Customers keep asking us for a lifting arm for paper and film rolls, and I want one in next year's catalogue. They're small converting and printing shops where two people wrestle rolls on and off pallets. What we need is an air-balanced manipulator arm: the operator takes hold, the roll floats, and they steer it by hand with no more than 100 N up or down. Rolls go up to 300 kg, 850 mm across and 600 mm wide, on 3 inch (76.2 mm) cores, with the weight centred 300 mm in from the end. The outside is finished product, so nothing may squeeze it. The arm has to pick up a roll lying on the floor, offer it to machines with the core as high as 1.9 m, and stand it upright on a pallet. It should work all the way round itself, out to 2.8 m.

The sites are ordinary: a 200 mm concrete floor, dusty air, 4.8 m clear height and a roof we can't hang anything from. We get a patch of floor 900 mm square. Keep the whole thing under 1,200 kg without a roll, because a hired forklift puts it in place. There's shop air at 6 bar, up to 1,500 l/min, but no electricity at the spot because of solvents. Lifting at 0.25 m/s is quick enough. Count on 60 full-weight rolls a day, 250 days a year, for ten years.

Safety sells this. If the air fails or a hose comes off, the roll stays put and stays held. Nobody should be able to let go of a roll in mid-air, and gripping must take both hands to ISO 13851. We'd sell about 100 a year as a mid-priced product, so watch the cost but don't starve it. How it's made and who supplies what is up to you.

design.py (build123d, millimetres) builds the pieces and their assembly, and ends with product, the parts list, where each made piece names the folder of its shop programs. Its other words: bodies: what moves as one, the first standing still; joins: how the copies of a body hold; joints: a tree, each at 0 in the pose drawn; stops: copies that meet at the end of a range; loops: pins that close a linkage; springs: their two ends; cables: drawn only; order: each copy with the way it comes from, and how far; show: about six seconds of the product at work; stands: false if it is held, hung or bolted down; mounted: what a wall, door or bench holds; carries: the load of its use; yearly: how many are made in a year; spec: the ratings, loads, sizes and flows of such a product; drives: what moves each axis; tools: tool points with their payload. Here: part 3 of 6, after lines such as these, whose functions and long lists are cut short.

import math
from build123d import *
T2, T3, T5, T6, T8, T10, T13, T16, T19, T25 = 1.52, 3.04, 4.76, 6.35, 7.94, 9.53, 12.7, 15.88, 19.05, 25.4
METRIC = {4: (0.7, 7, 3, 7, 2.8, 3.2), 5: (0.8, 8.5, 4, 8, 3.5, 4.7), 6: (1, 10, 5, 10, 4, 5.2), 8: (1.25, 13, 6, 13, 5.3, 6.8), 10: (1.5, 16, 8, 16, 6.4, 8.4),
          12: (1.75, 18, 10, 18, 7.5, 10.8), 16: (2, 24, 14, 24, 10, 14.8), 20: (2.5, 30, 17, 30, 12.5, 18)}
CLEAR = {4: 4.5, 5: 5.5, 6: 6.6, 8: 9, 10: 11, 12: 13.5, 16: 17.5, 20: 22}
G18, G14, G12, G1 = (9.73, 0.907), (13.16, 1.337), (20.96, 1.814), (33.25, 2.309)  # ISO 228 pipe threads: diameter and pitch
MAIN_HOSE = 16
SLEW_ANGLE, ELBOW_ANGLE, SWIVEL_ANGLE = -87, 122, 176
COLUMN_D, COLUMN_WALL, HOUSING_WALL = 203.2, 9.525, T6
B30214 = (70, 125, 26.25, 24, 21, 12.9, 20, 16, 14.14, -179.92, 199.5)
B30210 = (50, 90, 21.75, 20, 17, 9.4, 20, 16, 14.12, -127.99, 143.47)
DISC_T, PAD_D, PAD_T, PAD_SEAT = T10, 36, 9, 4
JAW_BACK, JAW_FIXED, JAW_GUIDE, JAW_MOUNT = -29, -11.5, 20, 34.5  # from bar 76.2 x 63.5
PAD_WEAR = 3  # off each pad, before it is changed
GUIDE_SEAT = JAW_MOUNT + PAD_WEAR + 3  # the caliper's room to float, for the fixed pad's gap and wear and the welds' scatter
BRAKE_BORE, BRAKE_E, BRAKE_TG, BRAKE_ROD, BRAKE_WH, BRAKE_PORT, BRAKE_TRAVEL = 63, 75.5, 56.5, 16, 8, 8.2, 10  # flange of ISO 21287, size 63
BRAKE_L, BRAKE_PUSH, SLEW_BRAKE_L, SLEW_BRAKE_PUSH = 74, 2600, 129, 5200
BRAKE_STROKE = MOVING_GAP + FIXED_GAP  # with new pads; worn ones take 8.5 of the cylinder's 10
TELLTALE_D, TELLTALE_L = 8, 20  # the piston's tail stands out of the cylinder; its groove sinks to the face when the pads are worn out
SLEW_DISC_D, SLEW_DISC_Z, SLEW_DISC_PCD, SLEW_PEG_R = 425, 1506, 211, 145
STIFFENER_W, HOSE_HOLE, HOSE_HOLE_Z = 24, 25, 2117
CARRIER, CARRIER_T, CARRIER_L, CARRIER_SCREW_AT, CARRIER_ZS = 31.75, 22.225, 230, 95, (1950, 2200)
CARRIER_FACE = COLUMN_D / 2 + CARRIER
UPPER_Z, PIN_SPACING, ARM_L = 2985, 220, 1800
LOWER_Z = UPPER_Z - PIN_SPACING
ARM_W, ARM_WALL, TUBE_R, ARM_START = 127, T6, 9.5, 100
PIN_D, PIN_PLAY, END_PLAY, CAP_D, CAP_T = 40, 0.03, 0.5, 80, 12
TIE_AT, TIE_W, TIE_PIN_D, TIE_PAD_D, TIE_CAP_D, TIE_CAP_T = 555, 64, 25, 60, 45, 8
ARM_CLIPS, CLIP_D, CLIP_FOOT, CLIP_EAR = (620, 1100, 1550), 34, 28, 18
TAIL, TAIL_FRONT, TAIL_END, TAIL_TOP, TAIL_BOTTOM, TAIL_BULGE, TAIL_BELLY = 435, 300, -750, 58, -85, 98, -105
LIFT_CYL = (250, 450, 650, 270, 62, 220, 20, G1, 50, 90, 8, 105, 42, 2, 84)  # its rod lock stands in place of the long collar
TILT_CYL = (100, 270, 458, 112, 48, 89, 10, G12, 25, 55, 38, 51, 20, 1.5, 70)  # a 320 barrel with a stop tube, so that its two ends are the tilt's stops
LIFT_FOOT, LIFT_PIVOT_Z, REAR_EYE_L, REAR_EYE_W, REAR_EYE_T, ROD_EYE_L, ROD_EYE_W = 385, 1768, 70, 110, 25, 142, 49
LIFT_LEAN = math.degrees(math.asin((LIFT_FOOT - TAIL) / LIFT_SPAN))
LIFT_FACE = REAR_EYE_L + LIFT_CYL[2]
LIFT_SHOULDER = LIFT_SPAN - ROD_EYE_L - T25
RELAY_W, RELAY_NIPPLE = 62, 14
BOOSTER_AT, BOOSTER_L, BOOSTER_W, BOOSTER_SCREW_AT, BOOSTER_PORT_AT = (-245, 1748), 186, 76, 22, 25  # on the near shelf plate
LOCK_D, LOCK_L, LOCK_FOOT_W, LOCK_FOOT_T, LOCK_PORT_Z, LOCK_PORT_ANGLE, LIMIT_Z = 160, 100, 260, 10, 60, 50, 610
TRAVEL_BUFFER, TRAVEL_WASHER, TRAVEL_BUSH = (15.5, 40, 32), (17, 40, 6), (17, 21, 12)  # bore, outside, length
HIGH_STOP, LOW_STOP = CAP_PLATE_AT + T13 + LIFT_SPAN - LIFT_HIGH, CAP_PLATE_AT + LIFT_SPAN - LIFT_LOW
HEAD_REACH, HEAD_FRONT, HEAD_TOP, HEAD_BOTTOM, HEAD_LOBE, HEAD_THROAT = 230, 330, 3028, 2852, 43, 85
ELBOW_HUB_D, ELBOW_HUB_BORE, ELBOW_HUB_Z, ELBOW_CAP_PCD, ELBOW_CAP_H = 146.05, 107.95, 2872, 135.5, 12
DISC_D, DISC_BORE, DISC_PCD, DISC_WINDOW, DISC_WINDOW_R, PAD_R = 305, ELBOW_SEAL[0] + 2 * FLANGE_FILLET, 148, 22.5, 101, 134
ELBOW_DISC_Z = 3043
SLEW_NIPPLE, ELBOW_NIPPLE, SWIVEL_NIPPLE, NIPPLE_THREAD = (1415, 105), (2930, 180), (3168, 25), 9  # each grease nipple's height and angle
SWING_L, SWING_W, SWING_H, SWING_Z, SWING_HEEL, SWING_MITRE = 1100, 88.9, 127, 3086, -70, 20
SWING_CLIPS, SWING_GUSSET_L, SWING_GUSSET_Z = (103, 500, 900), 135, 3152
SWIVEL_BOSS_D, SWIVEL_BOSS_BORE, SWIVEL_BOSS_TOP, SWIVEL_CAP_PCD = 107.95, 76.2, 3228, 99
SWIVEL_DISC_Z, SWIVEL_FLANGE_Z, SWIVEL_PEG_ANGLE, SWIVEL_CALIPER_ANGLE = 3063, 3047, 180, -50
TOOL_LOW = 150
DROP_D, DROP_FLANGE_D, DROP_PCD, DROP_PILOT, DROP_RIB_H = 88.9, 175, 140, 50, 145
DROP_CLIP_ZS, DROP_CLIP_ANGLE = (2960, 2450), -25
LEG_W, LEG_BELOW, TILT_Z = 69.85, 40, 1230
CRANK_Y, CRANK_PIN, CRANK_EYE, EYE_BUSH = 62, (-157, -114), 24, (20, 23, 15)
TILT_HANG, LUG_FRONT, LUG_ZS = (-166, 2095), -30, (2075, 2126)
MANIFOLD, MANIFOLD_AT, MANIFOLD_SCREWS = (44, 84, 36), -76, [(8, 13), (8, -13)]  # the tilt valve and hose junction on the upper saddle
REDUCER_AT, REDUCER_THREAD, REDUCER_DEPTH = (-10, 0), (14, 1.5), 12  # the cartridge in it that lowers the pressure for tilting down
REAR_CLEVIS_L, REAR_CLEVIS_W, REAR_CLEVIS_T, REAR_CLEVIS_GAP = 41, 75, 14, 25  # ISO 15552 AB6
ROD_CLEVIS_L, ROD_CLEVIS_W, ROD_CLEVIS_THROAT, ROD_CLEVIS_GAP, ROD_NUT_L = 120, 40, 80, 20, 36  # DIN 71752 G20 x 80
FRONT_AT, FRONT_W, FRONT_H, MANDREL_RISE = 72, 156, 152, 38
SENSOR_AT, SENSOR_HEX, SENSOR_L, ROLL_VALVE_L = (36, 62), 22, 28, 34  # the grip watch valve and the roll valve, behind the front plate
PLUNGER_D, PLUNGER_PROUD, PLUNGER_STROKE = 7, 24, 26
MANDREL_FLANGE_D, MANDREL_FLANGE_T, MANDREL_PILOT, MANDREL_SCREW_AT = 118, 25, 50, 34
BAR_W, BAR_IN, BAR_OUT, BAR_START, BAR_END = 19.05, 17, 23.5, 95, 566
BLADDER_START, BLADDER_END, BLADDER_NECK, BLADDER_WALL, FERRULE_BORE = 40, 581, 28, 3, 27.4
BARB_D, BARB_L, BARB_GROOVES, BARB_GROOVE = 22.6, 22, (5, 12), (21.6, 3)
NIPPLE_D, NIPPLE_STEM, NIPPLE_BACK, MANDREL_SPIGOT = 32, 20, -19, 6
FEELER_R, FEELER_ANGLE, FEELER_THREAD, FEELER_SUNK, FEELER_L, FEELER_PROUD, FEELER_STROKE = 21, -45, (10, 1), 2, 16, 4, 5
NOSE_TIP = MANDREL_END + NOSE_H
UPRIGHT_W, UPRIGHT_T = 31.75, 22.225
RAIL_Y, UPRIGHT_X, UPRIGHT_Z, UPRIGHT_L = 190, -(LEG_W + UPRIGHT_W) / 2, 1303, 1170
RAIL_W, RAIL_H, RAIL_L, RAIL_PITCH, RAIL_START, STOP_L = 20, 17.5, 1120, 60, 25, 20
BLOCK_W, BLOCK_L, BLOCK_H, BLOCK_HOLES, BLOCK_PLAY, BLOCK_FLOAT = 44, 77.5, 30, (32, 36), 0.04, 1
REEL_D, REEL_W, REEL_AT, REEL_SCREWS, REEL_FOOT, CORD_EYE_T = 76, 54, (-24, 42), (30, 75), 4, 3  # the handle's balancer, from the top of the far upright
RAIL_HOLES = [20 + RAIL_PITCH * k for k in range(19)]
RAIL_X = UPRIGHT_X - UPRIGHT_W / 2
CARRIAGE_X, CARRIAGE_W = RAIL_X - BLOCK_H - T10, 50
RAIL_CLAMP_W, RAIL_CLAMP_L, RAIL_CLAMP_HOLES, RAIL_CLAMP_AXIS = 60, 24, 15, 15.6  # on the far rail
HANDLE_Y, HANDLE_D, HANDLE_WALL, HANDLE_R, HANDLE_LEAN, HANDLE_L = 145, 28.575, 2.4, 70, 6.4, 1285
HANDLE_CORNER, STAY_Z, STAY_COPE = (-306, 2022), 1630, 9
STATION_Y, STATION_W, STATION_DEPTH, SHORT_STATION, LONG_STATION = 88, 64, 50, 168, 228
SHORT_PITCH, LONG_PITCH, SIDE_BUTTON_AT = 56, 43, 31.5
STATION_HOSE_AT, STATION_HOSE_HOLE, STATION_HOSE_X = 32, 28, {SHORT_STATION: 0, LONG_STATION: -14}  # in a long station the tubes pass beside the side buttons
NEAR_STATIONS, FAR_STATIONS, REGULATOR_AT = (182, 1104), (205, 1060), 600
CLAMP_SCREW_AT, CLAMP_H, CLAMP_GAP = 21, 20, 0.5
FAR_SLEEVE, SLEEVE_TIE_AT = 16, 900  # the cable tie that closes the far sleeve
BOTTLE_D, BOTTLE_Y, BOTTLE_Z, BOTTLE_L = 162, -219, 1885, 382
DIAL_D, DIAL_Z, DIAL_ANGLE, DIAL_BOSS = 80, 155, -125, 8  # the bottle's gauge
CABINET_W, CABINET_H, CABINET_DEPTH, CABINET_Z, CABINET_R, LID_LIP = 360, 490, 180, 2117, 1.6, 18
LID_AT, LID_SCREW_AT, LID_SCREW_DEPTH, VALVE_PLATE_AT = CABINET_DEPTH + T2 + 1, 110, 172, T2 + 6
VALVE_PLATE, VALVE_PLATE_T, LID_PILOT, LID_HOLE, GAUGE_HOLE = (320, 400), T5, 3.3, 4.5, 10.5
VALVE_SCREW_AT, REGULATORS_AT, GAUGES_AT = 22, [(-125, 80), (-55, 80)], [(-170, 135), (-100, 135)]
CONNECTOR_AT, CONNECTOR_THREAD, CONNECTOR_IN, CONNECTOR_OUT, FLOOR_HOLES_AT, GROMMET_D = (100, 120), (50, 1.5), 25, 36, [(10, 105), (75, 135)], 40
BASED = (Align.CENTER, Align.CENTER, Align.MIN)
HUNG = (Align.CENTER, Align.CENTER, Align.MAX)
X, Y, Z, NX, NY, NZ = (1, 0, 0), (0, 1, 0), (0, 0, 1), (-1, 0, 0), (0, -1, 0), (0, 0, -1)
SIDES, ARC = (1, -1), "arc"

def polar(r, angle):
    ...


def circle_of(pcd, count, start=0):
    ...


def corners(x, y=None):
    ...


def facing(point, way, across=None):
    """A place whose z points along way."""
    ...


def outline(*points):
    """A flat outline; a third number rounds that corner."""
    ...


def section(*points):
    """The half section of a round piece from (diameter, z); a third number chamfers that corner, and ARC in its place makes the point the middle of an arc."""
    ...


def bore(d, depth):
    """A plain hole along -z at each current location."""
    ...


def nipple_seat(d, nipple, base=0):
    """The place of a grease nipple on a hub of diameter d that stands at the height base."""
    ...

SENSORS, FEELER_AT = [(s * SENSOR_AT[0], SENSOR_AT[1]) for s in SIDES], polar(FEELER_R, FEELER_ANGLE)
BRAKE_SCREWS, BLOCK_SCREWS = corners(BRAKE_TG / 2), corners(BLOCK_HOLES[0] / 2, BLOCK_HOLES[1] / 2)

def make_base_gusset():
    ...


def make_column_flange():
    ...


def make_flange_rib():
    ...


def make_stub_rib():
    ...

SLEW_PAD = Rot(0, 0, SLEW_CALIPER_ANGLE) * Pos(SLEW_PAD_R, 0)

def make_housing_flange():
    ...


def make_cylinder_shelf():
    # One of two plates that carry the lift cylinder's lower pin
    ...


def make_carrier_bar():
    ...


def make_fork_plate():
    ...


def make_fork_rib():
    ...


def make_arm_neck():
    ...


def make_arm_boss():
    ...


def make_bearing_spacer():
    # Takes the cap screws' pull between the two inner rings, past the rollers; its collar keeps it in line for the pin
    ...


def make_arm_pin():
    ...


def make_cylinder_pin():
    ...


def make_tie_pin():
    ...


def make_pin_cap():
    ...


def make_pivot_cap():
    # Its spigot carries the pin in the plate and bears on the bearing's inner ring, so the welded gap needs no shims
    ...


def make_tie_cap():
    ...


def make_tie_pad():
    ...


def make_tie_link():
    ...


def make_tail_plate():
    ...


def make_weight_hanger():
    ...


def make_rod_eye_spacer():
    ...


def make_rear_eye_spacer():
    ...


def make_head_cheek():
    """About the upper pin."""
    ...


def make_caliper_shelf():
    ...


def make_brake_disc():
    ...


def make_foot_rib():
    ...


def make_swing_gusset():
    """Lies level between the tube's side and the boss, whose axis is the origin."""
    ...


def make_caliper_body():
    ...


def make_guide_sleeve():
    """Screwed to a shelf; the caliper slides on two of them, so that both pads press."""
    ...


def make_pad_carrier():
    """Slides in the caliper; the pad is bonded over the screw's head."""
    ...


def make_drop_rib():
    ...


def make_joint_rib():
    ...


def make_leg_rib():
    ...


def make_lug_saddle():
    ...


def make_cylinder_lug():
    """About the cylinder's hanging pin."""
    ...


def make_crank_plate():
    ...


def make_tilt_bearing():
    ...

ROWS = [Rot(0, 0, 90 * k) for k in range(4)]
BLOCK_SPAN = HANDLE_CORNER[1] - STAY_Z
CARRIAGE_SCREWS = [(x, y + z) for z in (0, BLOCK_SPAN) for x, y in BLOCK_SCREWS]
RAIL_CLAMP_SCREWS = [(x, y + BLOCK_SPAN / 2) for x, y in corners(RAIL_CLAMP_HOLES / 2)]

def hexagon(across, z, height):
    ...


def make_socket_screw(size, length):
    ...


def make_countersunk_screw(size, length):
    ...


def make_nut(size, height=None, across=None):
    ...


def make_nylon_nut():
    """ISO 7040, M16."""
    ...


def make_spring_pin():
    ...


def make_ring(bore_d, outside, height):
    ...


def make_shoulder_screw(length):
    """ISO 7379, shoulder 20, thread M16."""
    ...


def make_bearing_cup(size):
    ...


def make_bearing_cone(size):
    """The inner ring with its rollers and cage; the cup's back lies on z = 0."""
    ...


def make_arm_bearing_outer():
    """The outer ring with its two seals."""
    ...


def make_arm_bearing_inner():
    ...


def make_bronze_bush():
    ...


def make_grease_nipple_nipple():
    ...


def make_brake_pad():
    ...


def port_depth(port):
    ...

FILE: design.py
def make_cylinder_caps(size):
    """Both caps and the four tie rods; the rear face lies on z = 0 and the ports face +y."""
    bore_d, _, length, width, cap, spacing, screw, port, rod, collar, collar_l, *_ = size
    with BuildPart() as caps:
        for z in (0, length - cap):
            extrude(Plane.XY.offset(z) * outline(*[(*p, width / 12) for p in corners(width / 2)]), cap)
        with Locations(*corners(spacing / 2)):
            Cylinder(0.45 * screw, length - cap, align=BASED)
        with Locations((0, 0, length)):
            Cylinder(collar / 2, collar_l, align=BASED)
        with Locations((0, 0, length + collar_l)):
            bore(rod + 0.1, collar_l + cap)
        with Locations(Pos(0, 0, length), Rot(180, 0, 0)), Locations(*corners(spacing / 2)):
            bore(screw, 1.6 * screw)
        for z, inward in ((cap / 2, 1), (length - cap / 2, -1)):
            with Locations(facing((0, width / 2, z), Y)):
                bore(port[0], port_depth(port))
                bore(port[0] / 2, width / 2 - 0.35 * bore_d + port[0] / 4)
            with Locations(facing((0, 0.35 * bore_d, z), (0, 0, -inward))):
                bore(0.45 * port[0], cap / 2)
    return caps.part


def make_cylinder_barrel(size):
    bore_d, _, length, _, cap, *_ = size
    with BuildPart() as barrel:
        revolve(section((bore_d, cap), (1.06 * bore_d, cap), (1.06 * bore_d, length - cap), (bore_d, length - cap)), Axis.Z)
    return barrel.part


def make_cylinder_rod(size):
    """Piston and rod; the rod's shoulder lies on z = 0."""
    bore_d, stroke, length, _, cap, _, _, _, rod, _, _, shoulder, thread, _, thread_l = size
    back = cap - length - shoulder
    front = back + length - 2 * cap - stroke
    with BuildPart() as piston:
        revolve(section((0, back), (bore_d - 0.1, back), (bore_d - 0.1, front), (rod, front), (rod, 0), (thread, 0), (thread, thread_l, 1), (0, thread_l)), Axis.Z)
    return piston.part


LOCK_PORT = Rot(0, 0, LOCK_PORT_ANGLE) * facing((LOCK_D / 2 - 2, 0, LOCK_PORT_Z), X, Y)


def make_rod_lock():
    """Its foot is screwed to the lift cylinder's front face, under the cap plate; its springs and collet are not drawn"""
    rod, collar, collar_l = LIFT_CYL[8:11]
    with BuildPart() as lock:
        extrude(outline(*[(*p, 20) for p in corners(LOCK_FOOT_W / 2)]), LOCK_FOOT_T)
        Hole(collar / 2)
        with Locations(*corners(LIFT_CYL[5] / 2)):
            Hole(CLEAR[20] / 2)
        revolve(section((collar, 0), (LOCK_D, 0), (LOCK_D, LOCK_L, 4), (rod + 0.1, LOCK_L), (rod + 0.1, collar_l), (collar, collar_l)), Axis.Z)
        with Locations(LOCK_PORT):
            Cylinder(11, 4, align=BASED, mode=Mode.SUBTRACT)
            bore(G18[0], 7.5)
    return lock.part


LIMIT_PORT, LIMIT_TWIN = facing((22, 0, 0), X), facing((10, -16, 0), NY)


def make_limit_valve():
    """Clamps on a tie rod, which runs along z, and feels the piston's magnet through the barrel at -x."""
    rod = 0.9 * LIFT_CYL[6]
    with BuildPart() as valve:
        Box(44, 32, 40)
        Hole(rod / 2)
        Box(22, rod, 40, align=(Align.MAX, Align.CENTER, Align.CENTER), mode=Mode.SUBTRACT)
        with Locations(LIMIT_PORT):
            bore(10.2, 9)
        with Locations(LIMIT_TWIN):
            bore(4.2, 5)
    return valve.part


BOOSTER_SCREWS, BOOSTER_PORTS = circle_of(2 * BOOSTER_SCREW_AT, 2, 90), circle_of(2 * BOOSTER_PORT_AT, 2)


def make_booster():
    """Lies on z = 0 with its two barrels along x; knob and ports look to +z."""
    with BuildPart() as booster:
        Box(70, BOOSTER_W, BOOSTER_W, align=BASED)
        with Locations(facing((0, 0, BOOSTER_W / 2), X)):
            Cylinder(BOOSTER_W / 2 - 4, BOOSTER_L)
            with Locations(*[(0, 0, s * (BOOSTER_L / 2 - 6)) for s in SIDES]):
                Box(BOOSTER_W - 4, BOOSTER_W - 4, 12)
        revolve(section((0, BOOSTER_W), (22, BOOSTER_W), (22, BOOSTER_W + 30), (30, BOOSTER_W + 30), (30, BOOSTER_W + 62, 3), (0, BOOSTER_W + 62)), Axis.Z)
        with Locations(*BOOSTER_SCREWS):
            Hole(CLEAR[6] / 2)
        with Locations(*[(*p, BOOSTER_W + 8) for p in BOOSTER_PORTS]):
            Cylinder(8.5, 8, align=HUNG)
            bore(12.2, 16)
    return booster.part


def make_rear_mount(size, reach, width, thickness, pin, eye, gap=0):
    """An eye, or with a gap a clevis, for a cylinder's rear face; the pin lies along y at the origin."""
    side, spacing, screw = size[3], size[5], size[6]
    with BuildPart() as mount:
        extrude(Plane.XY.offset(reach - thickness) * outline(*[(*p, side / 12) for p in corners(side / 2)]), thickness)
        with BuildSketch(Plane.XZ):
            Circle(eye)
            Polygon(polar(eye, -30), (1.7 * eye, reach - thickness), (-1.7 * eye, reach - thickness), polar(eye, 210), align=None)
            Circle(pin / 2, mode=Mode.SUBTRACT)
        extrude(amount=width / 2, both=True)
        if gap:
            with Locations((0, 0, reach - thickness)):
                Box(side, gap, 2 * reach, align=HUNG, mode=Mode.SUBTRACT)
        with Locations(*corners(spacing / 2)):
            Hole(CLEAR[screw] / 2)
    return mount.part


def make_rod_eye():
    """ISO 8139, with a spherical bearing."""
    with BuildPart() as eye:
        Cylinder(45, 33, rotation=(90, 0, 0))
        Cylinder(27, ROD_EYE_W, rotation=(90, 0, 0))
        revolve(section((0, -ROD_EYE_L), (65, -ROD_EYE_L, 1), (65, 19 - ROD_EYE_L), (53, 19 - ROD_EYE_L), (53, -55), (30, -38), (0, -38)), Axis.Z)
        with Locations(facing((0, 0, 0), Y)):
            Hole(PIN_D / 2)
        with Locations(facing((0, 0, -ROD_EYE_L), NZ)):
            bore(LIFT_CYL[12], 62)
    return eye.part


def make_rod_clevis():
    with BuildPart() as clevis:
        half = ROD_CLEVIS_W / 2
        extrude(Plane.XZ * outline((-half, -ROD_CLEVIS_L), (half, -ROD_CLEVIS_L), (half, 25, 18), (-half, 25, 18)), half, both=True)
        with Locations((0, 0, -ROD_CLEVIS_THROAT)):
            Box(2 * ROD_CLEVIS_W, ROD_CLEVIS_GAP, 2 * ROD_CLEVIS_L, align=BASED, mode=Mode.SUBTRACT)
        with Locations(facing((0, 0, 0), Y)):
            Hole(EYE_BUSH[0] / 2)
        with Locations(facing((0, 0, -ROD_CLEVIS_L), NZ)):
            bore(TILT_CYL[12], ROD_CLEVIS_L - ROD_CLEVIS_THROAT)
    return clevis.part


BRAKE_ROOM = 46  # from the front face to the back of the first piston; the further pistons and the springs are not drawn


def make_brake_cylinder(length=BRAKE_L):
    """The front face lies on z = 0 and the rod points to -z; the port faces -y."""
    with BuildPart() as body:
        extrude(outline(*[(*p, 5) for p in corners(BRAKE_E / 2)]), length)
        with Locations(*BRAKE_SCREWS):
            Hole(3.4)
        with Locations((0, 0, BRAKE_ROOM)):
            bore(BRAKE_BORE, 16 + BRAKE_TRAVEL)
            bore(BRAKE_ROD + 0.1, BRAKE_ROOM)
        with Locations(facing((0, -BRAKE_E / 2, length - BRAKE_PORT), NY)):
            bore(G18[0], 7.5)
        with Locations((0, 0, length)):  # for the piston's tail, and the spring room's vent
            bore(TELLTALE_D + 1, length - BRAKE_ROOM)
    return body.part


def make_brake_piston(length=BRAKE_L):
    back, mark, tip = BRAKE_ROOM, length + BRAKE_STROKE + 2 * PAD_WEAR, length + TELLTALE_L
    with BuildPart() as piston:
        revolve(section((10, -BRAKE_WH), (BRAKE_ROD, -BRAKE_WH), (BRAKE_ROD, back - 16), (BRAKE_BORE - 0.1, back - 16), (BRAKE_BORE - 0.1, back), (TELLTALE_D, back), (TELLTALE_D, mark),
                        (TELLTALE_D - 2, mark), (TELLTALE_D - 2, mark + 2), (TELLTALE_D, mark + 2), (TELLTALE_D, tip, 1), (0, tip), (0, 16 - BRAKE_WH), (10, 16 - BRAKE_WH)), Axis.Z)
    return piston.part


def make_elbow(thread, tube):
    """A push-in elbow: the hexagon seats on z = 0 and the hose goes in from +x."""
    height, reach, body = tube + 8, 1.7 * tube + 11, tube + 6.8
    with BuildPart() as elbow:
        Cylinder(thread[0] / 2, 0.45 * thread[0] + 1.6, align=HUNG)
        hexagon(round(thread[0] + 3), 0, 5)
        Cylinder(body / 2 - 0.5, height + body / 2 + 1, align=BASED)
        with Locations(facing((reach, 0, height), X)):
            Cylinder(body / 2 - 1, reach, align=HUNG)
            bore(tube + 0.2, reach - 0.4 * tube)
            bore(0.6 * tube, reach)
        with Locations((0, 0, height + 0.35 * tube)):
            bore(0.7 * tube, 60)
    return elbow.part


def mouth(elbow, tube):
    return elbow * facing((1.7 * tube + 11, 0, tube + 8), X)


def make_throttle_elbow():
    """A throttle with a piloted check valve, for a tilt cylinder's own port; it takes a 6 mm tube and a 4 mm pilot tube side by side."""
    with BuildPart() as elbow:
        add(make_elbow(G12, 8))
        with Locations(mouth(Pos(), 8)):
            bore(10.2, 10)
    return elbow.part


CHECK_PORTS = [facing((0, s * 13, 18), (0, s, 0)) for s in SIDES] + [facing((FEELER_AT[1], 0, 15), Y)]


def make_grip_check_valve():
    """Takes a sleeve of four tubes; one side port gives the bladder's pressure, and the others lead the held signal and the nose valve's tube into the sleeve."""
    with BuildPart() as valve:
        add(make_elbow(G18, 8))
        with Locations(mouth(Pos(), 8)):
            bore(10.2, 10)
        with Locations((FEELER_AT[1] / 2, -4, 15)):
            Box(-FEELER_AT[1], 6, 6)
        with Locations(*CHECK_PORTS):
            Cylinder(4, 8, align=HUNG)
            bore(4.2, 6)
    return valve.part


SENSOR_PORTS = [facing((0, -SENSOR_HEX / 2, -21), NY), facing((0, SENSOR_HEX / 2, -6), Y)]
PLUNGER_TIP = T19 + MANDREL_FLANGE_T + PLUNGER_PROUD


def make_grip_watch_valve(length=SENSOR_L):
    """Its hexagon seats on z = 0, and its M12 neck points to +z."""
    with BuildPart() as valve:
        hexagon(SENSOR_HEX, -length, length)
        revolve(section((0, 0), (12, 0), (12, T19 - 1, 1), (0, T19 - 1)), Axis.Z)
        with Locations(*SENSOR_PORTS):
            bore(4.2, 5)
    return valve.part


def make_roll_valve():
    with BuildPart() as valve:
        add(make_grip_watch_valve(ROLL_VALVE_L))
        with Locations((0, 0, T19)):
            bore(PLUNGER_D + 0.1, T19 + 2)
        with Locations((0, 0, -2)):
            bore(10.1, 4 + PLUNGER_STROKE)
    return valve.part


def make_roll_plunger():
    """Stands out past the mandrel's flange until a roll's end presses it in."""
    with BuildPart() as plunger:
        revolve(section((0, -6), (10, -6), (10, -2), (PLUNGER_D, -2), (PLUNGER_D, PLUNGER_TIP, 1.5), (0, PLUNGER_TIP)), Axis.Z)
    return plunger.part


def make_nose_valve():
    """A threaded cartridge, sunk under the nose's tip on z = 0; a key drives it by its slot, and its tube goes in at the back."""
    back, room = -FEELER_SUNK - FEELER_L, -FEELER_SUNK - 2.5
    with BuildPart() as valve:
        revolve(section((4.1, -FEELER_SUNK), (FEELER_THREAD[0], -FEELER_SUNK), (FEELER_THREAD[0], back, 0.6), (4.2, back), (4.2, room - FEELER_STROKE - 2.5), (2, room - FEELER_STROKE - 2.5),
                        (2, room - FEELER_STROKE - 2), (6.1, room - FEELER_STROKE - 2), (6.1, room), (4.1, room)), Axis.Z)
        with Locations((0, 0, -FEELER_SUNK)):
            Box(FEELER_THREAD[0], 1.5, 1.2, align=HUNG, mode=Mode.SUBTRACT)
    return valve.part


def make_nose_plunger():
    collar = -FEELER_SUNK - 2.5
    with BuildPart() as plunger:
        revolve(section((0, collar - 2), (6, collar - 2), (6, collar), (4, collar), (4, FEELER_PROUD, 1), (0, FEELER_PROUD)), Axis.Z)
    return plunger.part


INLET_TAIL, INLET_SOCKET_D, INLET_SPIGOT = 46, 25, 18


def make_air_inlet():
    # A ball valve with a G1 spigot. The union's hose is drawn out through the boss and locked in the swivelling push-in socket, which then passes back through the thread
    with BuildPart() as inlet:
        revolve(section((MAIN_HOSE + 0.2, -INLET_TAIL), (INLET_SOCKET_D, -INLET_TAIL, 1), (INLET_SOCKET_D, -INLET_SPIGOT), (G1[0], -INLET_SPIGOT, 1), (G1[0], 0), (30, 0), (30, 38), (16, 38), (16, 58, 1),
                        (11, 58), (11, -INLET_SPIGOT - 4), (MAIN_HOSE + 0.2, -INLET_SPIGOT - 4)), Axis.Z)
        with BuildSketch():
            RegularPolygon(20.5, 6, major_radius=False)
            Circle(15, mode=Mode.SUBTRACT)
        extrude(amount=9)
        with Locations((0, 14, 20)):
            Box(8, 14, 8, align=(Align.CENTER, Align.MIN, Align.CENTER))
        with Locations((18, 29, 20)):
            Box(60, 3, 14)
    return inlet.part


DIAL_SEAT = Rot(0, 0, DIAL_ANGLE) * facing((BOTTLE_D / 2 + DIAL_BOSS, 0, DIAL_Z), X)


def make_air_bottle():
    """Stands on z = 0, with two foot straps toward +y."""
    r = BOTTLE_D / 2
    with BuildPart() as bottle:
        with BuildSketch(Plane.XZ):
            add(outline((0, 0), (r, 18, 22), (r, BOTTLE_L - 18, 22), (0, BOTTLE_L)))
            add(outline((0, 3), (r - 3, 20, 19), (r - 3, BOTTLE_L - 20, 19), (0, BOTTLE_L - 3)), mode=Mode.SUBTRACT)
        revolve(axis=Axis.Z)
        with Locations((0, 0, BOTTLE_L - 6), (0, 0, -10)):
            Cylinder(17, 18, align=BASED)
        Hole(G12[0] / 2)
        with Locations(DIAL_SEAT):
            Cylinder(12, DIAL_BOSS + 6, align=HUNG)
            bore(G14[0], DIAL_BOSS + 6)
        for z in CARRIER_ZS:
            with Locations((0, -BOTTLE_Y - CARRIER_FACE, z - BOTTLE_Z)):
                Box(CARRIER_L, 4, 30, align=(Align.CENTER, Align.MAX, Align.CENTER))
                Box(20, 6, 30, align=(Align.CENTER, Align.MAX, Align.CENTER))
                with Locations(*[facing((s * CARRIER_SCREW_AT, 0, 0), Y) for s in SIDES]):
                    bore(CLEAR[8], 5)
    return bottle.part


def make_safety_valve():
    with BuildPart() as valve:
        revolve(section((8, -11), (G12[0], -11), (G12[0], 0), (27, 0), (27, 12), (18, 14), (18, 30), (10, 32), (10, 40, 2), (0, 40), (0, 10), (8, 10)), Axis.Z)
    return valve.part


def make_drain_tee():
    """A drain cock with a push-in port toward +x."""
    with BuildPart() as tee:
        revolve(section((9, -11), (G12[0], -11), (G12[0], 0), (26, 0), (26, 28), (12, 32), (12, 44, 2), (0, 44), (0, 22), (9, 22)), Axis.Z)
        with Locations(facing((24, 0, 14), X)):
            Cylinder(9, 15, align=HUNG)
            bore(12.2, 14)
            bore(7, 24)
    return tee.part


def make_silencer():
    with BuildPart() as silencer:
        revolve(section((22, -16), (G1[0], -16), (G1[0], 0), (38, 0), (38, 8), (33, 8), (28, 44), (0, 44), (0, 40), (22, 40)), Axis.Z)
    return silencer.part


def make_valve(length, width, height, ports):
    """A valve that lies on z = 0 with two through holes, and push-in ports (x, y, hose) in its top."""
    with BuildPart() as valve:
        Box(length, width, height, align=BASED)
        chamfer(valve.edges().filter_by(Axis.Z), 2)
        with Locations(*circle_of(2 * VALVE_SCREW_AT, 2)):
            Hole(CLEAR[5] / 2)
        for x, y, d in ports:
            with Locations((x, y, height + 6)):
                Cylinder(d / 2 + 2, 6, align=HUNG)
                bore(d + 0.2, 16)
    return valve.part


VALVE_H = 27
PORT_PLACES = [(x, y) for x in (5.5, -5.5, 16.5, -16.5) for y in (11.5, -11.5)]
DISTRIBUTOR_PORTS = [(42, 0, MAIN_HOSE), (0, -12, MAIN_HOSE), (-44, -12, 12), (-44, 8, 12), *[(x, 17, d) for x, d in zip(range(-30, 31, 10), (6, 4, 6, 4, 6, 4, 4))]]


def tubes(*names, **wider):
    """A valve's ports with their tubes, which are 4 mm unless a size is given."""
    return {**wider, **dict.fromkeys(names, 4)}

VALVE_PORTS = {"Selector valve": tubes("out", "set", "reset", "loaded", "air", "is empty", "is loaded", empty=6), "Brake valve": tubes("pilot", supply=6, slew=6, lift=6, elbow=6, swivel=6),
               "Watch valve": tubes("run", "sense", "out"), "Interlock valve": tubes("in", "sense", "sense twin", "lower", "resting", "resting twin"),
               "Two-hand valve": tubes("near", "far", "out", "out twin"), "Grip valve": tubes("supply", "set", "reset", "grip", "let go"), "Pilot watch valve": tubes("in", "sense", "sense twin", "out"),
               "Guard valve": tubes("in", "is empty", "is empty twin", "held", "held twin", "out", "out twin"), "Raise valve": tubes("in", "held", "out"),
               "Creep valve": tubes("raise", "lower", "supply twin", "busy", "busy twin", cylinder=8, supply=6), "Memory valve": tubes("air", "air twin", "busy", "steady", "resting", "float", "creep"),
               "Dump valve": tubes("pilot", out=12, supply=12), "Match valve": tubes("in", "cylinder", "pilot", "out"), "Timer": tubes("in", "reset", "out", "out twin"),
               "Proof valve": tubes("start", "steady", "out"), "Start valve": tubes("in", "pilot", "brakes", "dump"), "Lower valve": tubes("in", "is loaded", "out"),
               "Cylinder watch valve": tubes("in", "sense", "sense twin", "out"), "Release valve": tubes("in", "is empty", "out")}


def valve_ports(name):
    return [(*p, d) for p, d in zip(PORT_PLACES, VALVE_PORTS[name].values())]


def make_pilot_valve(name):
    return make_valve(56, 42, VALVE_H, valve_ports(name))


def make_filter_regulator():
    with BuildPart() as unit:
        Box(60, 24, 3, align=BASED)
        Box(28, 24, 15, align=BASED)
        with Locations((0, 0, 45)):
            Box(32, 50, 62)
            with Locations(facing((0, 25, 0), Y)):
                Cylinder(19, 45, align=BASED)
            with Locations(facing((0, -25, 0), NY)):
                Cylinder(22, 90, align=BASED)
            with Locations(facing((0, 0, 12), X)):
                Cylinder(13, 35)
                Hole(MAIN_HOSE / 2 + 0.1)
        with Locations((0, 0, 76)):
            Cylinder(17, 14, align=BASED)
        with Locations((0, 0, 3)), Locations(*circle_of(2 * VALVE_SCREW_AT, 2)):
            bore(CLEAR[5], 3)
    return unit.part


def make_balance_regulator():
    """Stands on a panel at z = 0, with its neck and knob through it."""
    with BuildPart() as unit:
        revolve(section((0, -62), (28, -62, 3), (28, -30), (14, -30), (14, -14), (30, -14), (30, 0), (46, 0), (46, 30), (0, 30)), Axis.Z)
        with Locations((0, 0, 30)):
            Box(50, 50, 45, align=BASED)
        with Locations(*[(x, 0, 75) for x in (-15, 0, 15)]):
            bore(6.2, 14)
    return unit.part


def make_bottle_gauge():
    with BuildPart() as gauge:
        revolve(section((4, -11), (G14[0], -11), (G14[0], 6), (DIAL_D, 6, 3), (DIAL_D, 30, 1), (DIAL_D - 6, 30), (DIAL_D - 6, 28), (0, 28), (0, -2), (4, -2)), Axis.Z)
        hexagon(17, 0, 6)
    return gauge.part


def make_gauge():
    with BuildPart() as gauge:
        revolve(section((6.2, -16), (10, -16), (10, 0), (50, 0), (50, 24, 1), (45, 24), (45, 22), (0, 22), (0, -2), (6.2, -2)), Axis.Z)
    return gauge.part


# The connector's ways: power and ten signals to the tool, the brakes, five tubes to the relay, and two to the limit valve
CONNECTOR_WAYS = tubes("signal air", "run", "start", "near", "far", "lower", "release", "grip", "let go", "held", "pilot", "pilot back", "block", "sense", "to limit", "from limit",
                       power=12, creep=8, lift=6, elbow=6, swivel=6)
CONNECTOR_PORTS = [facing((*p, -CONNECTOR_IN), NZ) for p in [(0, 0), *circle_of(52, len(CONNECTOR_WAYS) - 1)]]
CONNECTOR_OUTLETS = [(Rot(0, 0, angle) * facing((23, 0, 25), X), d) for angle, d in ((-20, 6), (25, 10), (75, 16))]  # rod lock, limit valve, relay


def make_tube_connector():
    """Its shoulder lies under the wall, on z = 0: single tubes go in below, the sleeved bundles leave above, and three more lines at the side."""
    with BuildPart() as connector:
        revolve(section((0, -CONNECTOR_IN), (64, -CONNECTOR_IN, 1), (64, 0), (CONNECTOR_THREAD[0], 0), (CONNECTOR_THREAD[0], 14), (46, 14), (46, CONNECTOR_OUT, 2), (CLIP_D + 1, CONNECTOR_OUT), (CLIP_D + 1, 16), (0, 16)), Axis.Z)
        for place, d in [*zip(CONNECTOR_PORTS, CONNECTOR_WAYS.values()), *CONNECTOR_OUTLETS]:
            with Locations(place):
                bore(d + 0.2, 12)
    return connector.part


def make_grommet(hole, wall):
    with BuildPart() as grommet:
        revolve(section((hole - 6, -2.5), (hole + 4, -2.5, 1), (hole + 4, 0), (hole, 0), (hole, wall), (hole + 6, wall), (hole + 6, wall + 2.5, 1), (hole - 6, wall + 2.5)), Axis.Z)
    return grommet.part


def make_hose_bush():
    with BuildPart() as bush:
        revolve(section((20, -T6 - 1), (HOSE_HOLE + 0.08, -T6 - 1, 0.5), (HOSE_HOLE + 0.08, 0), (HOSE_HOLE + 5, 0), (HOSE_HOLE + 5, 2, 0.5), (20, 2, 1)), Axis.Z)
    return bush.part


# The manifold's ports: the signal sleeve, the power tube, the handle, the mandrel, and the four cylinder ports
MANIFOLD_PORTS = [*[((x, -MANIFOLD[1] / 2, 18), NY, d) for x, d in ((10, 16), (-10, 12))], ((-MANIFOLD[0] / 2, 0, 18), NX, 14), ((10, MANIFOLD[1] / 2, 18), Y, 10),
                  *[((x, s * 32, MANIFOLD[2]), Z, 10) for s in SIDES for x in (-11, 11)]]


def make_tool_manifold():
    with BuildPart() as block:
        Box(*MANIFOLD, align=BASED)
        chamfer(block.edges().filter_by(Axis.Z), 1.5)
        with Locations(*MANIFOLD_SCREWS):
            Hole(CLEAR[5] / 2)
        for point, way, d in MANIFOLD_PORTS:
            with Locations(facing(point, way)):
                bore(d + 0.2, 9)
        with Locations((*REDUCER_AT, MANIFOLD[2])):
            bore(REDUCER_THREAD[0], REDUCER_DEPTH + 2)
    return block.part


def make_tilt_reducer():
    """Its hexagon seats on z = 0; a cap seals its setting."""
    with BuildPart() as reducer:
        revolve(section((0, -REDUCER_DEPTH), (REDUCER_THREAD[0], -REDUCER_DEPTH, 1), (REDUCER_THREAD[0], 0), (15, 0), (15, 24, 1), (10, 24), (10, 32, 1), (0, 32)), Axis.Z)
        hexagon(17, 0, 8)
    return reducer.part


RELAY_MIDDLE = RELAY_NIPPLE + RELAY_W / 2
RELAY_PORTS = [((RELAY_W / 2, 0, RELAY_MIDDLE), X, MAIN_HOSE), ((0, RELAY_W / 2, RELAY_MIDDLE), Y, 16), ((20, RELAY_W / 2, RELAY_MIDDLE - 15), Y, 4)]


def make_relay():
    """A piloted precision relay with its blocking valve, the creep tube's check valve and an exhaust silencer; its nipple seats on z = 0."""
    with BuildPart() as relay:
        Cylinder(G1[0] / 2, 16, align=HUNG)
        hexagon(41, 0, RELAY_NIPPLE)
        with Locations((0, 0, RELAY_MIDDLE)):
            Box(RELAY_W, RELAY_W, RELAY_W)
            with Locations(facing((0, -RELAY_W / 2, 0), NY)):
                Cylinder(25, 28, align=BASED)
                Cylinder(13, 70, align=BASED)
            bore(16, RELAY_MIDDLE + 16)
        for point, way, d in RELAY_PORTS:
            with Locations(facing(point, way)):
                bore(d + 0.2, 14)
                bore(0.6 * d, RELAY_W / 2)
    return relay.part


def make_hose_clip(ear=0):
    """A rubber-lined P-clip, which on the arms closes by a riveted ear; its screw is at the origin and the hose runs along x."""
    with BuildPart() as clip:
        with BuildSketch(Plane.YZ):
            with Locations((CLIP_FOOT, CLIP_D / 2 + 3)):
                Circle(CLIP_D / 2 + 3)
            with Locations((-8, 0)):
                Rectangle(CLIP_FOOT + 8, 2, align=(Align.MIN, Align.MIN))
            with Locations((CLIP_FOOT, CLIP_D / 2 + 3)):
                Circle(CLIP_D / 2 + 0.2, mode=Mode.SUBTRACT)
        extrude(amount=7.5, both=True)
        Hole(CLEAR[6] / 2)
        if ear:
            top = CLIP_D + 6 + ear
            extrude(Plane.XZ.offset(-CLIP_FOOT) * outline((-7.5, CLIP_D + 5), (7.5, CLIP_D + 5), (7.5, top, 5), (-7.5, top, 5)), 2.5, both=True)
            with Locations(facing((0, CLIP_FOOT, top - 8), Y)):
                Cylinder(3.5, 10)
    return clip.part


def make_bladder():
    wide, neck = 2 * BAR_IN, BLADDER_NECK
    turns = [(neck, BLADDER_START), (neck, BLADDER_START + BARB_L), (wide, BLADDER_START + BARB_L + 15), (wide, BLADDER_END - BARB_L - 15), (neck, BLADDER_END - BARB_L), (neck, BLADDER_END)]
    with BuildPart() as bladder:
        revolve(section(*turns, *[(d - 2 * BLADDER_WALL, z) for d, z in reversed(turns)]), Axis.Z)
    return bladder.part


def rail_section(grow=0.0):
    half = [(RAIL_W / 2, -grow), (RAIL_W / 2, 6), (7.3, 8.7), (7.3, 11), (RAIL_W / 2, 13.7), (RAIL_W / 2, RAIL_H + grow)]
    return outline(*[(x + grow, y) for x, y in half], *[(-x - grow, y) for x, y in reversed(half)])


def make_rail():
    """Runs along y; its underside lies on z = 0."""
    with BuildPart() as rail:
        extrude(Plane.XZ * rail_section(), -RAIL_L)
        with Locations(*[(0, y, RAIL_H) for y in RAIL_HOLES]):
            CounterBoreHole(3, 4.75, 8.5)
    return rail.part


def make_rail_block(play=BLOCK_PLAY):
    with BuildPart() as block:
        with Locations((0, 0, BLOCK_H)):
            Box(BLOCK_W, 50.5, BLOCK_H - 4.6, align=HUNG)
        with Locations((0, 0, 4.6)):
            Box(BLOCK_W - 1, BLOCK_L, BLOCK_H - 5.6, align=BASED)
        extrude(Plane.XZ * rail_section(play), BLOCK_L, both=True, mode=Mode.SUBTRACT)
        with Locations(*[(*p, BLOCK_H) for p in BLOCK_SCREWS]):
            bore(5, 6)
    return block.part


def make_rail_buffer():
    with BuildPart() as buffer:
        extrude(outline(*[(*p, 2) for p in corners(RAIL_W / 2 + 4, STOP_L / 2)]), T13)
        Hole(CLEAR[6] / 2)
    return buffer.part


CORD_X = CARRIAGE_X - CORD_EYE_T / 2


def make_spring_reel():
    """About the middle of the upright's top end; its foot lies on the upright's +x face, and the cord leaves downward."""
    (x, z), face = REEL_AT, UPRIGHT_W / 2
    with BuildPart() as reel:
        with Locations((x, 0, z)):
            Cylinder(REEL_D / 2, REEL_W, rotation=(90, 0, 0))
        extrude(Plane.XZ * outline((face, -REEL_SCREWS[1] - 10), (face + REEL_FOOT, -REEL_SCREWS[1] - 10), (face + REEL_FOOT, z + 10), (x, z + 10), (x, z - 20), (face, z - 20)), UPRIGHT_T / 2, both=True)
        with Locations(*[facing((face + REEL_FOOT, 0, -at), X) for at in REEL_SCREWS]):
            bore(CLEAR[5], REEL_FOOT)
        with Locations(facing((CORD_X - UPRIGHT_X, 0, z - 30), NZ)):
            Cylinder(5, 25, align=HUNG)
            bore(2.4, 12)
    return reel.part


def make_cord_eye():
    with BuildPart() as eye:
        Cylinder(7, CORD_EYE_T, align=BASED)
        Box(5, 22, CORD_EYE_T, align=(Align.CENTER, Align.MIN, Align.MIN))
        Hole(CLEAR[6] / 2)
    return eye.part


def make_rail_clamp():
    """Straddles the rail like a carriage; its lever's screw comes from +x."""
    with BuildPart() as clamp:
        with Locations((0, 0, BLOCK_H)):
            Box(RAIL_CLAMP_W, RAIL_CLAMP_L, BLOCK_H - 4.6, align=HUNG)
            with Locations(*corners(RAIL_CLAMP_HOLES / 2)):
                bore(5, 6)
        Box(RAIL_W + 0.08, RAIL_CLAMP_L, RAIL_H + 1, align=BASED, mode=Mode.SUBTRACT)
        with Locations(facing((RAIL_CLAMP_W / 2, 0, RAIL_CLAMP_AXIS), X)):
            bore(6, RAIL_CLAMP_W / 2)
    return clamp.part


def make_clamping_lever():
    """The screw's tip lies on z = 0."""
    with BuildPart() as lever:
        revolve(section((0, 0), (6, 0, 0.5), (6, 24), (13, 24), (13, 30), (18, 30), (18, 52, 3), (0, 52)), Axis.Z)
        extrude(Plane.XZ * outline((5, 40), (63, 57, 3), (63, 64, 3), (5, 50)), 5, both=True)
    return lever.part


def buttons_of(span):
    """A station's places from the bottom up: three in its face, and in a long one two more in the wall at +x."""
    if span == SHORT_STATION:
        return [Pos(0, k * SHORT_PITCH) for k in (-1, 0, 1)]
    return [facing((STATION_W / 2, k * LONG_PITCH, -SIDE_BUTTON_AT), X) if abs(k) == 2 else Pos(0, k * LONG_PITCH) for k in range(-2, 3)]


def make_station(span):
    """Its face lies on z = 0 and looks to +z; a lug at each end takes a screw, and hoses go in at both ends."""
    length = span - T16 - 2
    with BuildPart() as station:
        extrude(outline(*[(*p, 4) for p in corners(STATION_W / 2, length / 2)]), -STATION_DEPTH)
        Box(22, span + 16, 3, align=HUNG)
        with Locations((0, 0, -3)):
            Box(STATION_W - 6, length - 6, STATION_DEPTH - 6, align=HUNG, mode=Mode.SUBTRACT)
        with Locations(*[(0, s * span / 2) for s in SIDES]):
            Hole(CLEAR[6] / 2)
        with Locations(*buttons_of(span)):
            bore(22.4, 4)
        with Locations(facing((STATION_HOSE_X[span], 0, -STATION_HOSE_AT), Y)):
            Hole(STATION_HOSE_HOLE / 2)
    return station.part


def make_button(head=30, height=14):
    """A 22 mm operator on its valve."""
    with BuildPart() as button:
        revolve(section((0, -36), (30, -36), (30, -3), (22.3, -3), (22.3, 0), (29, 0), (29, 9), (22, 9), (22, height - 5), (head, height - 4), (head, height, 1.5), (0, height)), Axis.Z)
    return button.part


def make_shrouded_button():
    """Sunk in a collar, so that only a finger presses it and no forearm bridges a pair."""
    with BuildPart() as button:
        add(make_button(22.5, 17))
        revolve(section((28, 2), (32, 2), (32, 22, 0.5), (28, 22)), Axis.Z)
    return button.part


def make_brake_selector():
    """Its knob latches at brake and at run, and springs back from start."""
    with BuildPart() as selector:
        add(make_button(22.5, 15))
        extrude(Plane.XY.offset(15) * outline(*[(*p, 2) for p in corners(3, 9)]), 10)
    return selector.part


def make_cable_tie():
    with BuildPart() as tie:
        Cylinder(FAR_SLEEVE / 2 + 1.2, 4.8)
        with Locations((FAR_SLEEVE / 2 + 2.5, 0)):
            Box(5, 6, 7)
        Hole(FAR_SLEEVE / 2)
    return tie.part


def make_tilt_lever():
    with BuildPart() as lever:
        revolve(section((0, -36), (30, -36), (30, -3), (22.3, -3), (22.3, 0), (29, 0), (29, 12, 2), (7, 12), (9, 46, 2), (0, 46)), Axis.Z)
    return lever.part


def make_grip_regulator():
    """Hangs by its bracket, whose screw is at the origin; the gauge looks to -x and the knob to -y."""
    with BuildPart() as unit:
        with Locations((0, -15, 0)):
            Box(22, 50, 3, align=HUNG)
        with Locations((0, -52, -23)):
            Box(40, 44, 46)
            with Locations(facing((-20, 0, 0), NX)):
                Cylinder(21, 20, align=BASED)
            with Locations(facing((0, -22, 0), NY)):
                Cylinder(9, 36, align=BASED)
            with Locations(facing((0, 22, -10), Y), facing((0, 0, -23), NZ)):
                bore(6.2, 14)
        Hole(CLEAR[6] / 2)
    return unit.part



FLOOR = Location()
SLEW = Rot(0, 0, SLEW_ANGLE)
UPPER, LOWER = SLEW * Pos(0, 0, UPPER_Z), SLEW * Pos(0, 0, LOWER_Z)
LIFT = SLEW * Pos(-LIFT_FOOT, 0, LIFT_PIVOT_Z) * Rot(0, LIFT_LEAN, 0)
LIFT_BODY = LIFT * Pos(0, 0, REAR_EYE_L) * Rot(0, 0, -90)
HEAD = SLEW * Pos(ARM_L + HEAD_REACH, 0, 0)
SWING = HEAD * Rot(0, 0, ELBOW_ANGLE)
SWING_TUBE = SWING * Pos(0, 0, SWING_Z + SWING_H / 2)
SWIVEL = SWING * Pos(SWING_L, 0, 0)
SPINDLE = SWIVEL * Rot(0, 0, SWIVEL_ANGLE)
TOOL = SPINDLE * Pos(0, 0, -TOOL_LOW)
TILT = TOOL * Pos(0, 0, TILT_Z)
MANDREL = TILT * facing((FRONT_AT + T19, 0, MANDREL_RISE), X)
KEYS = [MANDREL * row * facing((0, 0, 0), X, Z) for row in ROWS]
TILT_LEAN = math.degrees(math.atan2(CRANK_PIN[0] - TILT_HANG[0], TILT_Z + CRANK_PIN[1] - TILT_HANG[1]))
RAMS = [TOOL * Pos(TILT_HANG[0], s * CRANK_Y, TILT_HANG[1]) * Rot(0, TILT_LEAN, 0) for s in SIDES]
RAM_BODIES = [ram * Pos(0, 0, REAR_CLEVIS_L) * Rot(0, 0, 90) for ram in RAMS]
RAILS = [TOOL * facing((RAIL_X, s * RAIL_Y, 0), NX, NY) for s in SIDES]
LOOP = TOOL * Pos(HANDLE_CORNER[0], 0, HANDLE_CORNER[1]) * Rot(0, HANDLE_LEAN, 0)
CABINET = SLEW * facing((0, CARRIER_FACE, CABINET_Z), Y, NX)
VALVES = CABINET * Pos(0, 0, VALVE_PLATE_AT + VALVE_PLATE_T)
BOTTLE = SLEW * Pos(0, BOTTLE_Y, BOTTLE_Z)
DRAIN = BOTTLE * Rot(0, 0, 135) * Pos(0, 0, -10) * Rot(180, 0, 0)
CONNECTOR = CABINET * facing((CONNECTOR_AT[0], CABINET_H / 2 - T2, CONNECTOR_AT[1]), Y)
GROMMETS = [CABINET * facing((x, T2 - CABINET_H / 2, z), NY) for x, z in FLOOR_HOLES_AT]
BOOSTER = SLEW * facing((BOOSTER_AT[0], ARM_W / 2 + T13, BOOSTER_AT[1]), Y)
LOCK, LIMIT = LIFT * Pos(0, 0, LIFT_FACE), LIFT * Pos(LIFT_CYL[5] / 2, LIFT_CYL[5] / 2, LIMIT_Z) * Rot(0, 0, 45)
ROLL_VALVE, GRIP_WATCH = [MANDREL * Pos(*p, -T19) for p in SENSORS]
NOSE_VALVE = MANDREL * Pos(*FEELER_AT, NOSE_TIP)
REEL, CORD_EYE = TOOL * Pos(UPRIGHT_X, -RAIL_Y, UPRIGHT_Z + UPRIGHT_L), RAILS[1] * Pos(0, HANDLE_CORNER[1], BLOCK_H + T10)
NIPPLES = [FLOOR * nipple_seat(COLUMN_D, SLEW_NIPPLE), HEAD * nipple_seat(ELBOW_HUB_D, ELBOW_NIPPLE), SWIVEL * nipple_seat(SWIVEL_BOSS_D, SWIVEL_NIPPLE)]
TOOL_MANIFOLD = TOOL * Pos(MANIFOLD_AT, 0, LUG_ZS[1] + T13)
CALIPERS = [SLEW * SLEW_PAD * Pos(0, 0, SLEW_DISC_Z + DISC_T / 2),
            HEAD * facing((PAD_R, 0, ELBOW_DISC_Z + DISC_T / 2), NZ), SWIVEL * Rot(0, 0, SWIVEL_CALIPER_ANGLE) * Pos(PAD_R, 0, SWIVEL_DISC_Z + DISC_T / 2)]
SHELVES = [caliper * Pos(-PAD_R, 0, GUIDE_SEAT) for caliper in CALIPERS[1:]]
BRAKE_ELBOWS = [caliper * facing((BRAKE_E / 2, 0, JAW_MOUNT + length - BRAKE_PORT), X, toward) for caliper, length, toward in zip(CALIPERS, (SLEW_BRAKE_L, BRAKE_L, BRAKE_L), (NY, Z, Z))]
PINS = [arm * Pos(x, 0, 0) for arm in (UPPER, LOWER) for x in (0, ARM_L)]
CYLINDER_PINS = [LIFT, UPPER * Pos(-TAIL, 0, 0)]
TIES = [arm * Pos(TIE_AT, 0, 0) for arm in (UPPER, LOWER)]
ACROSS, FLIP = Rot(90, 0, 0), Rot(180, 0, 0)


def up(z):
    return Pos(0, 0, z)


def down(z):
    return Pos(0, 0, z) * FLIP


def side(s, y):
    """A place at y on the side s, that looks outward."""
    return facing((0, s * y, 0), (0, s, 0))


def upright(y, thickness):
    """Stands a flat piece up in XZ with its middle at y."""
    return Pos(0, y + thickness / 2, 0) * ACROSS


def rib_at(angle, r, z, thickness, way=1):
    """Stands a rib on a flange at z, or with way -1 hangs it under one."""
    return Rot(0, 0, angle) * Pos(r, way * thickness / 2, z) * Rot(way * 90, 0, 0)


def spread(frame, points, part):
    return [frame * Pos(*p) * part for p in points]


def under(frame, points, part):
    return [frame * Pos(*p) * FLIP * part for p in points]


def port(body, size, front, across):
    return body * facing((0, size[3] / 2, size[2] - size[4] / 2 if front else size[4] / 2), Y, across)


RELAY = port(LIFT_BODY, LIFT_CYL, True, NZ)
TILT_PORTS = [port(body, TILT_CYL, front, (s, 0, 0)) for body, s in zip(RAM_BODIES, SIDES) for front in (False, True)]
MANDREL_PORT = MANDREL * facing((0, 0, NIPPLE_BACK), NZ, Y)
UPPER_CLIPS = [UPPER * Pos(x, -CLIP_FOOT, ARM_W / 2) for x in ARM_CLIPS]
SWING_CLIP_PLACES = [SWING_TUBE * Pos(x, -CLIP_FOOT, SWING_H / 2) for x in SWING_CLIPS]
DROP_CLIPS = [TOOL * Rot(0, 0, DROP_CLIP_ANGLE) * facing((DROP_D / 2, 0, z), X, Z) for z in DROP_CLIP_ZS]
CLIPS = UPPER_CLIPS + SWING_CLIP_PLACES + DROP_CLIPS
# Stations and their clamps: side, distance down the loop, span between the clamps
STATIONS = [(1, d, SHORT_STATION) for d in NEAR_STATIONS] + [(-1, d, LONG_STATION) for d in FAR_STATIONS]
CLAMPS = [(s, d + end * span / 2) for s, d, span in STATIONS for end in (-1, 1)] + [(-1, REGULATOR_AT)]
STATION_PLACES = [LOOP * facing((-CLAMP_GAP, s * STATION_Y, -d), NX, NY) for s, d, _ in STATIONS]
# Each station's places, from its green button on. Near: grip, tilt, enable. Far: grip, stop, brake selector, lower, release
BUTTONS = [[place * slot for slot in buttons_of(span)[::order]] for place, (_, _, span), order in zip(STATION_PLACES, STATIONS, (-1, 1, 1, -1))]
CABLE_TIE = LOOP * facing((STATION_HOSE_AT - CLAMP_GAP, -STATION_Y - STATION_HOSE_X[LONG_STATION], -SLEEVE_TIE_AT), NZ)
GRIP_REGULATOR = LOOP * facing((-CLAMP_GAP, -STATION_Y, -REGULATOR_AT), NX, NY)
BALANCE_REGULATORS = [CABINET * facing((x, T2 - CABINET_H / 2, z), Y) for x, z in REGULATORS_AT]
GAUGES = [CABINET * facing((CABINET_W / 2, y, z), X) for y, z in GAUGES_AT]
RAIL_CLAMP = RAILS[1] * Pos(0, STAY_Z + BLOCK_SPAN / 2)
CARRIAGE_SEATS = [place * Pos(x, STAY_Z + z, BLOCK_H + T10) for place, points in zip(RAILS, (CARRIAGE_SCREWS, CARRIAGE_SCREWS + RAIL_CLAMP_SCREWS)) for x, z in points]
HANGING = TOOL * Pos(TILT_HANG[0], 0, TILT_HANG[1])
# Each travel rod's nuts: two hold it in the crosshead, and a locked pair backs the washer and buffer that stop the lift at each end
TRAVEL_STOPS, STOP_NUT_AT = [up(HIGH_STOP), down(LOW_STOP)], TRAVEL_BUFFER[2] + TRAVEL_WASHER[2]
TRAVEL_NUTS = [up(LIFT_SHOULDER + T25), down(LIFT_SHOULDER), *[TRAVEL_STOPS[end] * up(STOP_NUT_AT + k * METRIC[16][5]) for end, k in ((0, 1), (0, 0), (1, 0), (1, 1))]]

if __name__ == "__main__":
    socket = {(size, length): make_socket_screw(size, length) for size, lengths in {
        4: (8, 10), 5: (10, 12, 16, 35, 45, 55), 6: (10, 12, 20, 85, 140), 8: (16, 20, 25, 35), 10: (25, 60), 12: (25, 30, 40), 16: (35, 45, 50, 70), 20: (50,)}.items() for length in lengths}
    sunk = {key: make_countersunk_screw(*key) for key in ((6, 20), (8, 20), (8, 25), (10, 25), (12, 30))}
    nut, dowel, flange_rib, column_flange, housing_flange = make_nut(16), make_spring_pin(), make_flange_rib(), make_column_flange(), make_housing_flange()
    gusset, stub_rib, carrier, shelf, fork_plate, fork_rib = make_base_gusset(), make_stub_rib(), make_carrier_bar(), make_cylinder_shelf(), make_fork_plate(), make_fork_rib()
    boss, neck, outer_ring, inner_ring, bearing_spacer, arm_pin = make_arm_boss(), make_arm_neck(), make_arm_bearing_outer(), make_arm_bearing_inner(), make_bearing_spacer(), make_arm_pin()
    pivot_cap, nipple, travel_buffer, travel_washer, travel_bush = make_pivot_cap(), make_grease_nipple_nipple(), make_ring(*TRAVEL_BUFFER), make_ring(*TRAVEL_WASHER), make_ring(*TRAVEL_BUSH)
    pin_cap, cylinder_pin, tie_pad, tie_pin, tie_link, tie_cap, bush = make_pin_cap(), make_cylinder_pin(), make_tie_pad(), make_tie_pin(), make_tie_link(), make_tie_cap(), make_bronze_bush()
    tail_plate, hanger, rear_spacer, rod_spacer, cheek, disc = make_tail_plate(), make_weight_hanger(), make_rear_eye_spacer(), make_rod_eye_spacer(), make_head_cheek(), make_brake_disc()
    elbow_cup, elbow_cone, swivel_cup, swivel_cone = make_bearing_cup(B30214), make_bearing_cone(B30214), make_bearing_cup(B30210), make_bearing_cone(B30210)
    foot_rib, swing_gusset, drop_rib, joint_rib, leg_rib, saddle, lug = make_foot_rib(), make_swing_gusset(), make_drop_rib(), make_joint_rib(), make_leg_rib(), make_lug_saddle(), make_cylinder_lug()
    caliper, pad, pad_carrier, brake_cylinder, brake_piston = make_caliper_body(), make_brake_pad(), make_pad_carrier(), make_brake_cylinder(), make_brake_piston()
    caliper_shelf, sleeve, small_elbow, clip, eye_bush = make_caliper_shelf(), make_guide_sleeve(), make_elbow(G18, 6), make_hose_clip(), make_ring(*EYE_BUSH)
    tilt_caps, tilt_barrel, tilt_rod, throttle = make_cylinder_caps(TILT_CYL), make_cylinder_barrel(TILT_CYL), make_cylinder_rod(TILT_CYL), make_throttle_elbow()
    rear_clevis, rod_clevis, rod_nut = make_rear_mount(TILT_CYL, REAR_CLEVIS_L, REAR_CLEVIS_W, REAR_CLEVIS_T, EYE_BUSH[0], 22, REAR_CLEVIS_GAP), make_rod_clevis(), make_nut(20, ROD_NUT_L)
    crank_pin, nylon_nut, crank, tilt_bearing = make_shoulder_screw(ROD_CLEVIS_W), make_nylon_nut(), make_crank_plate(), make_tilt_bearing()
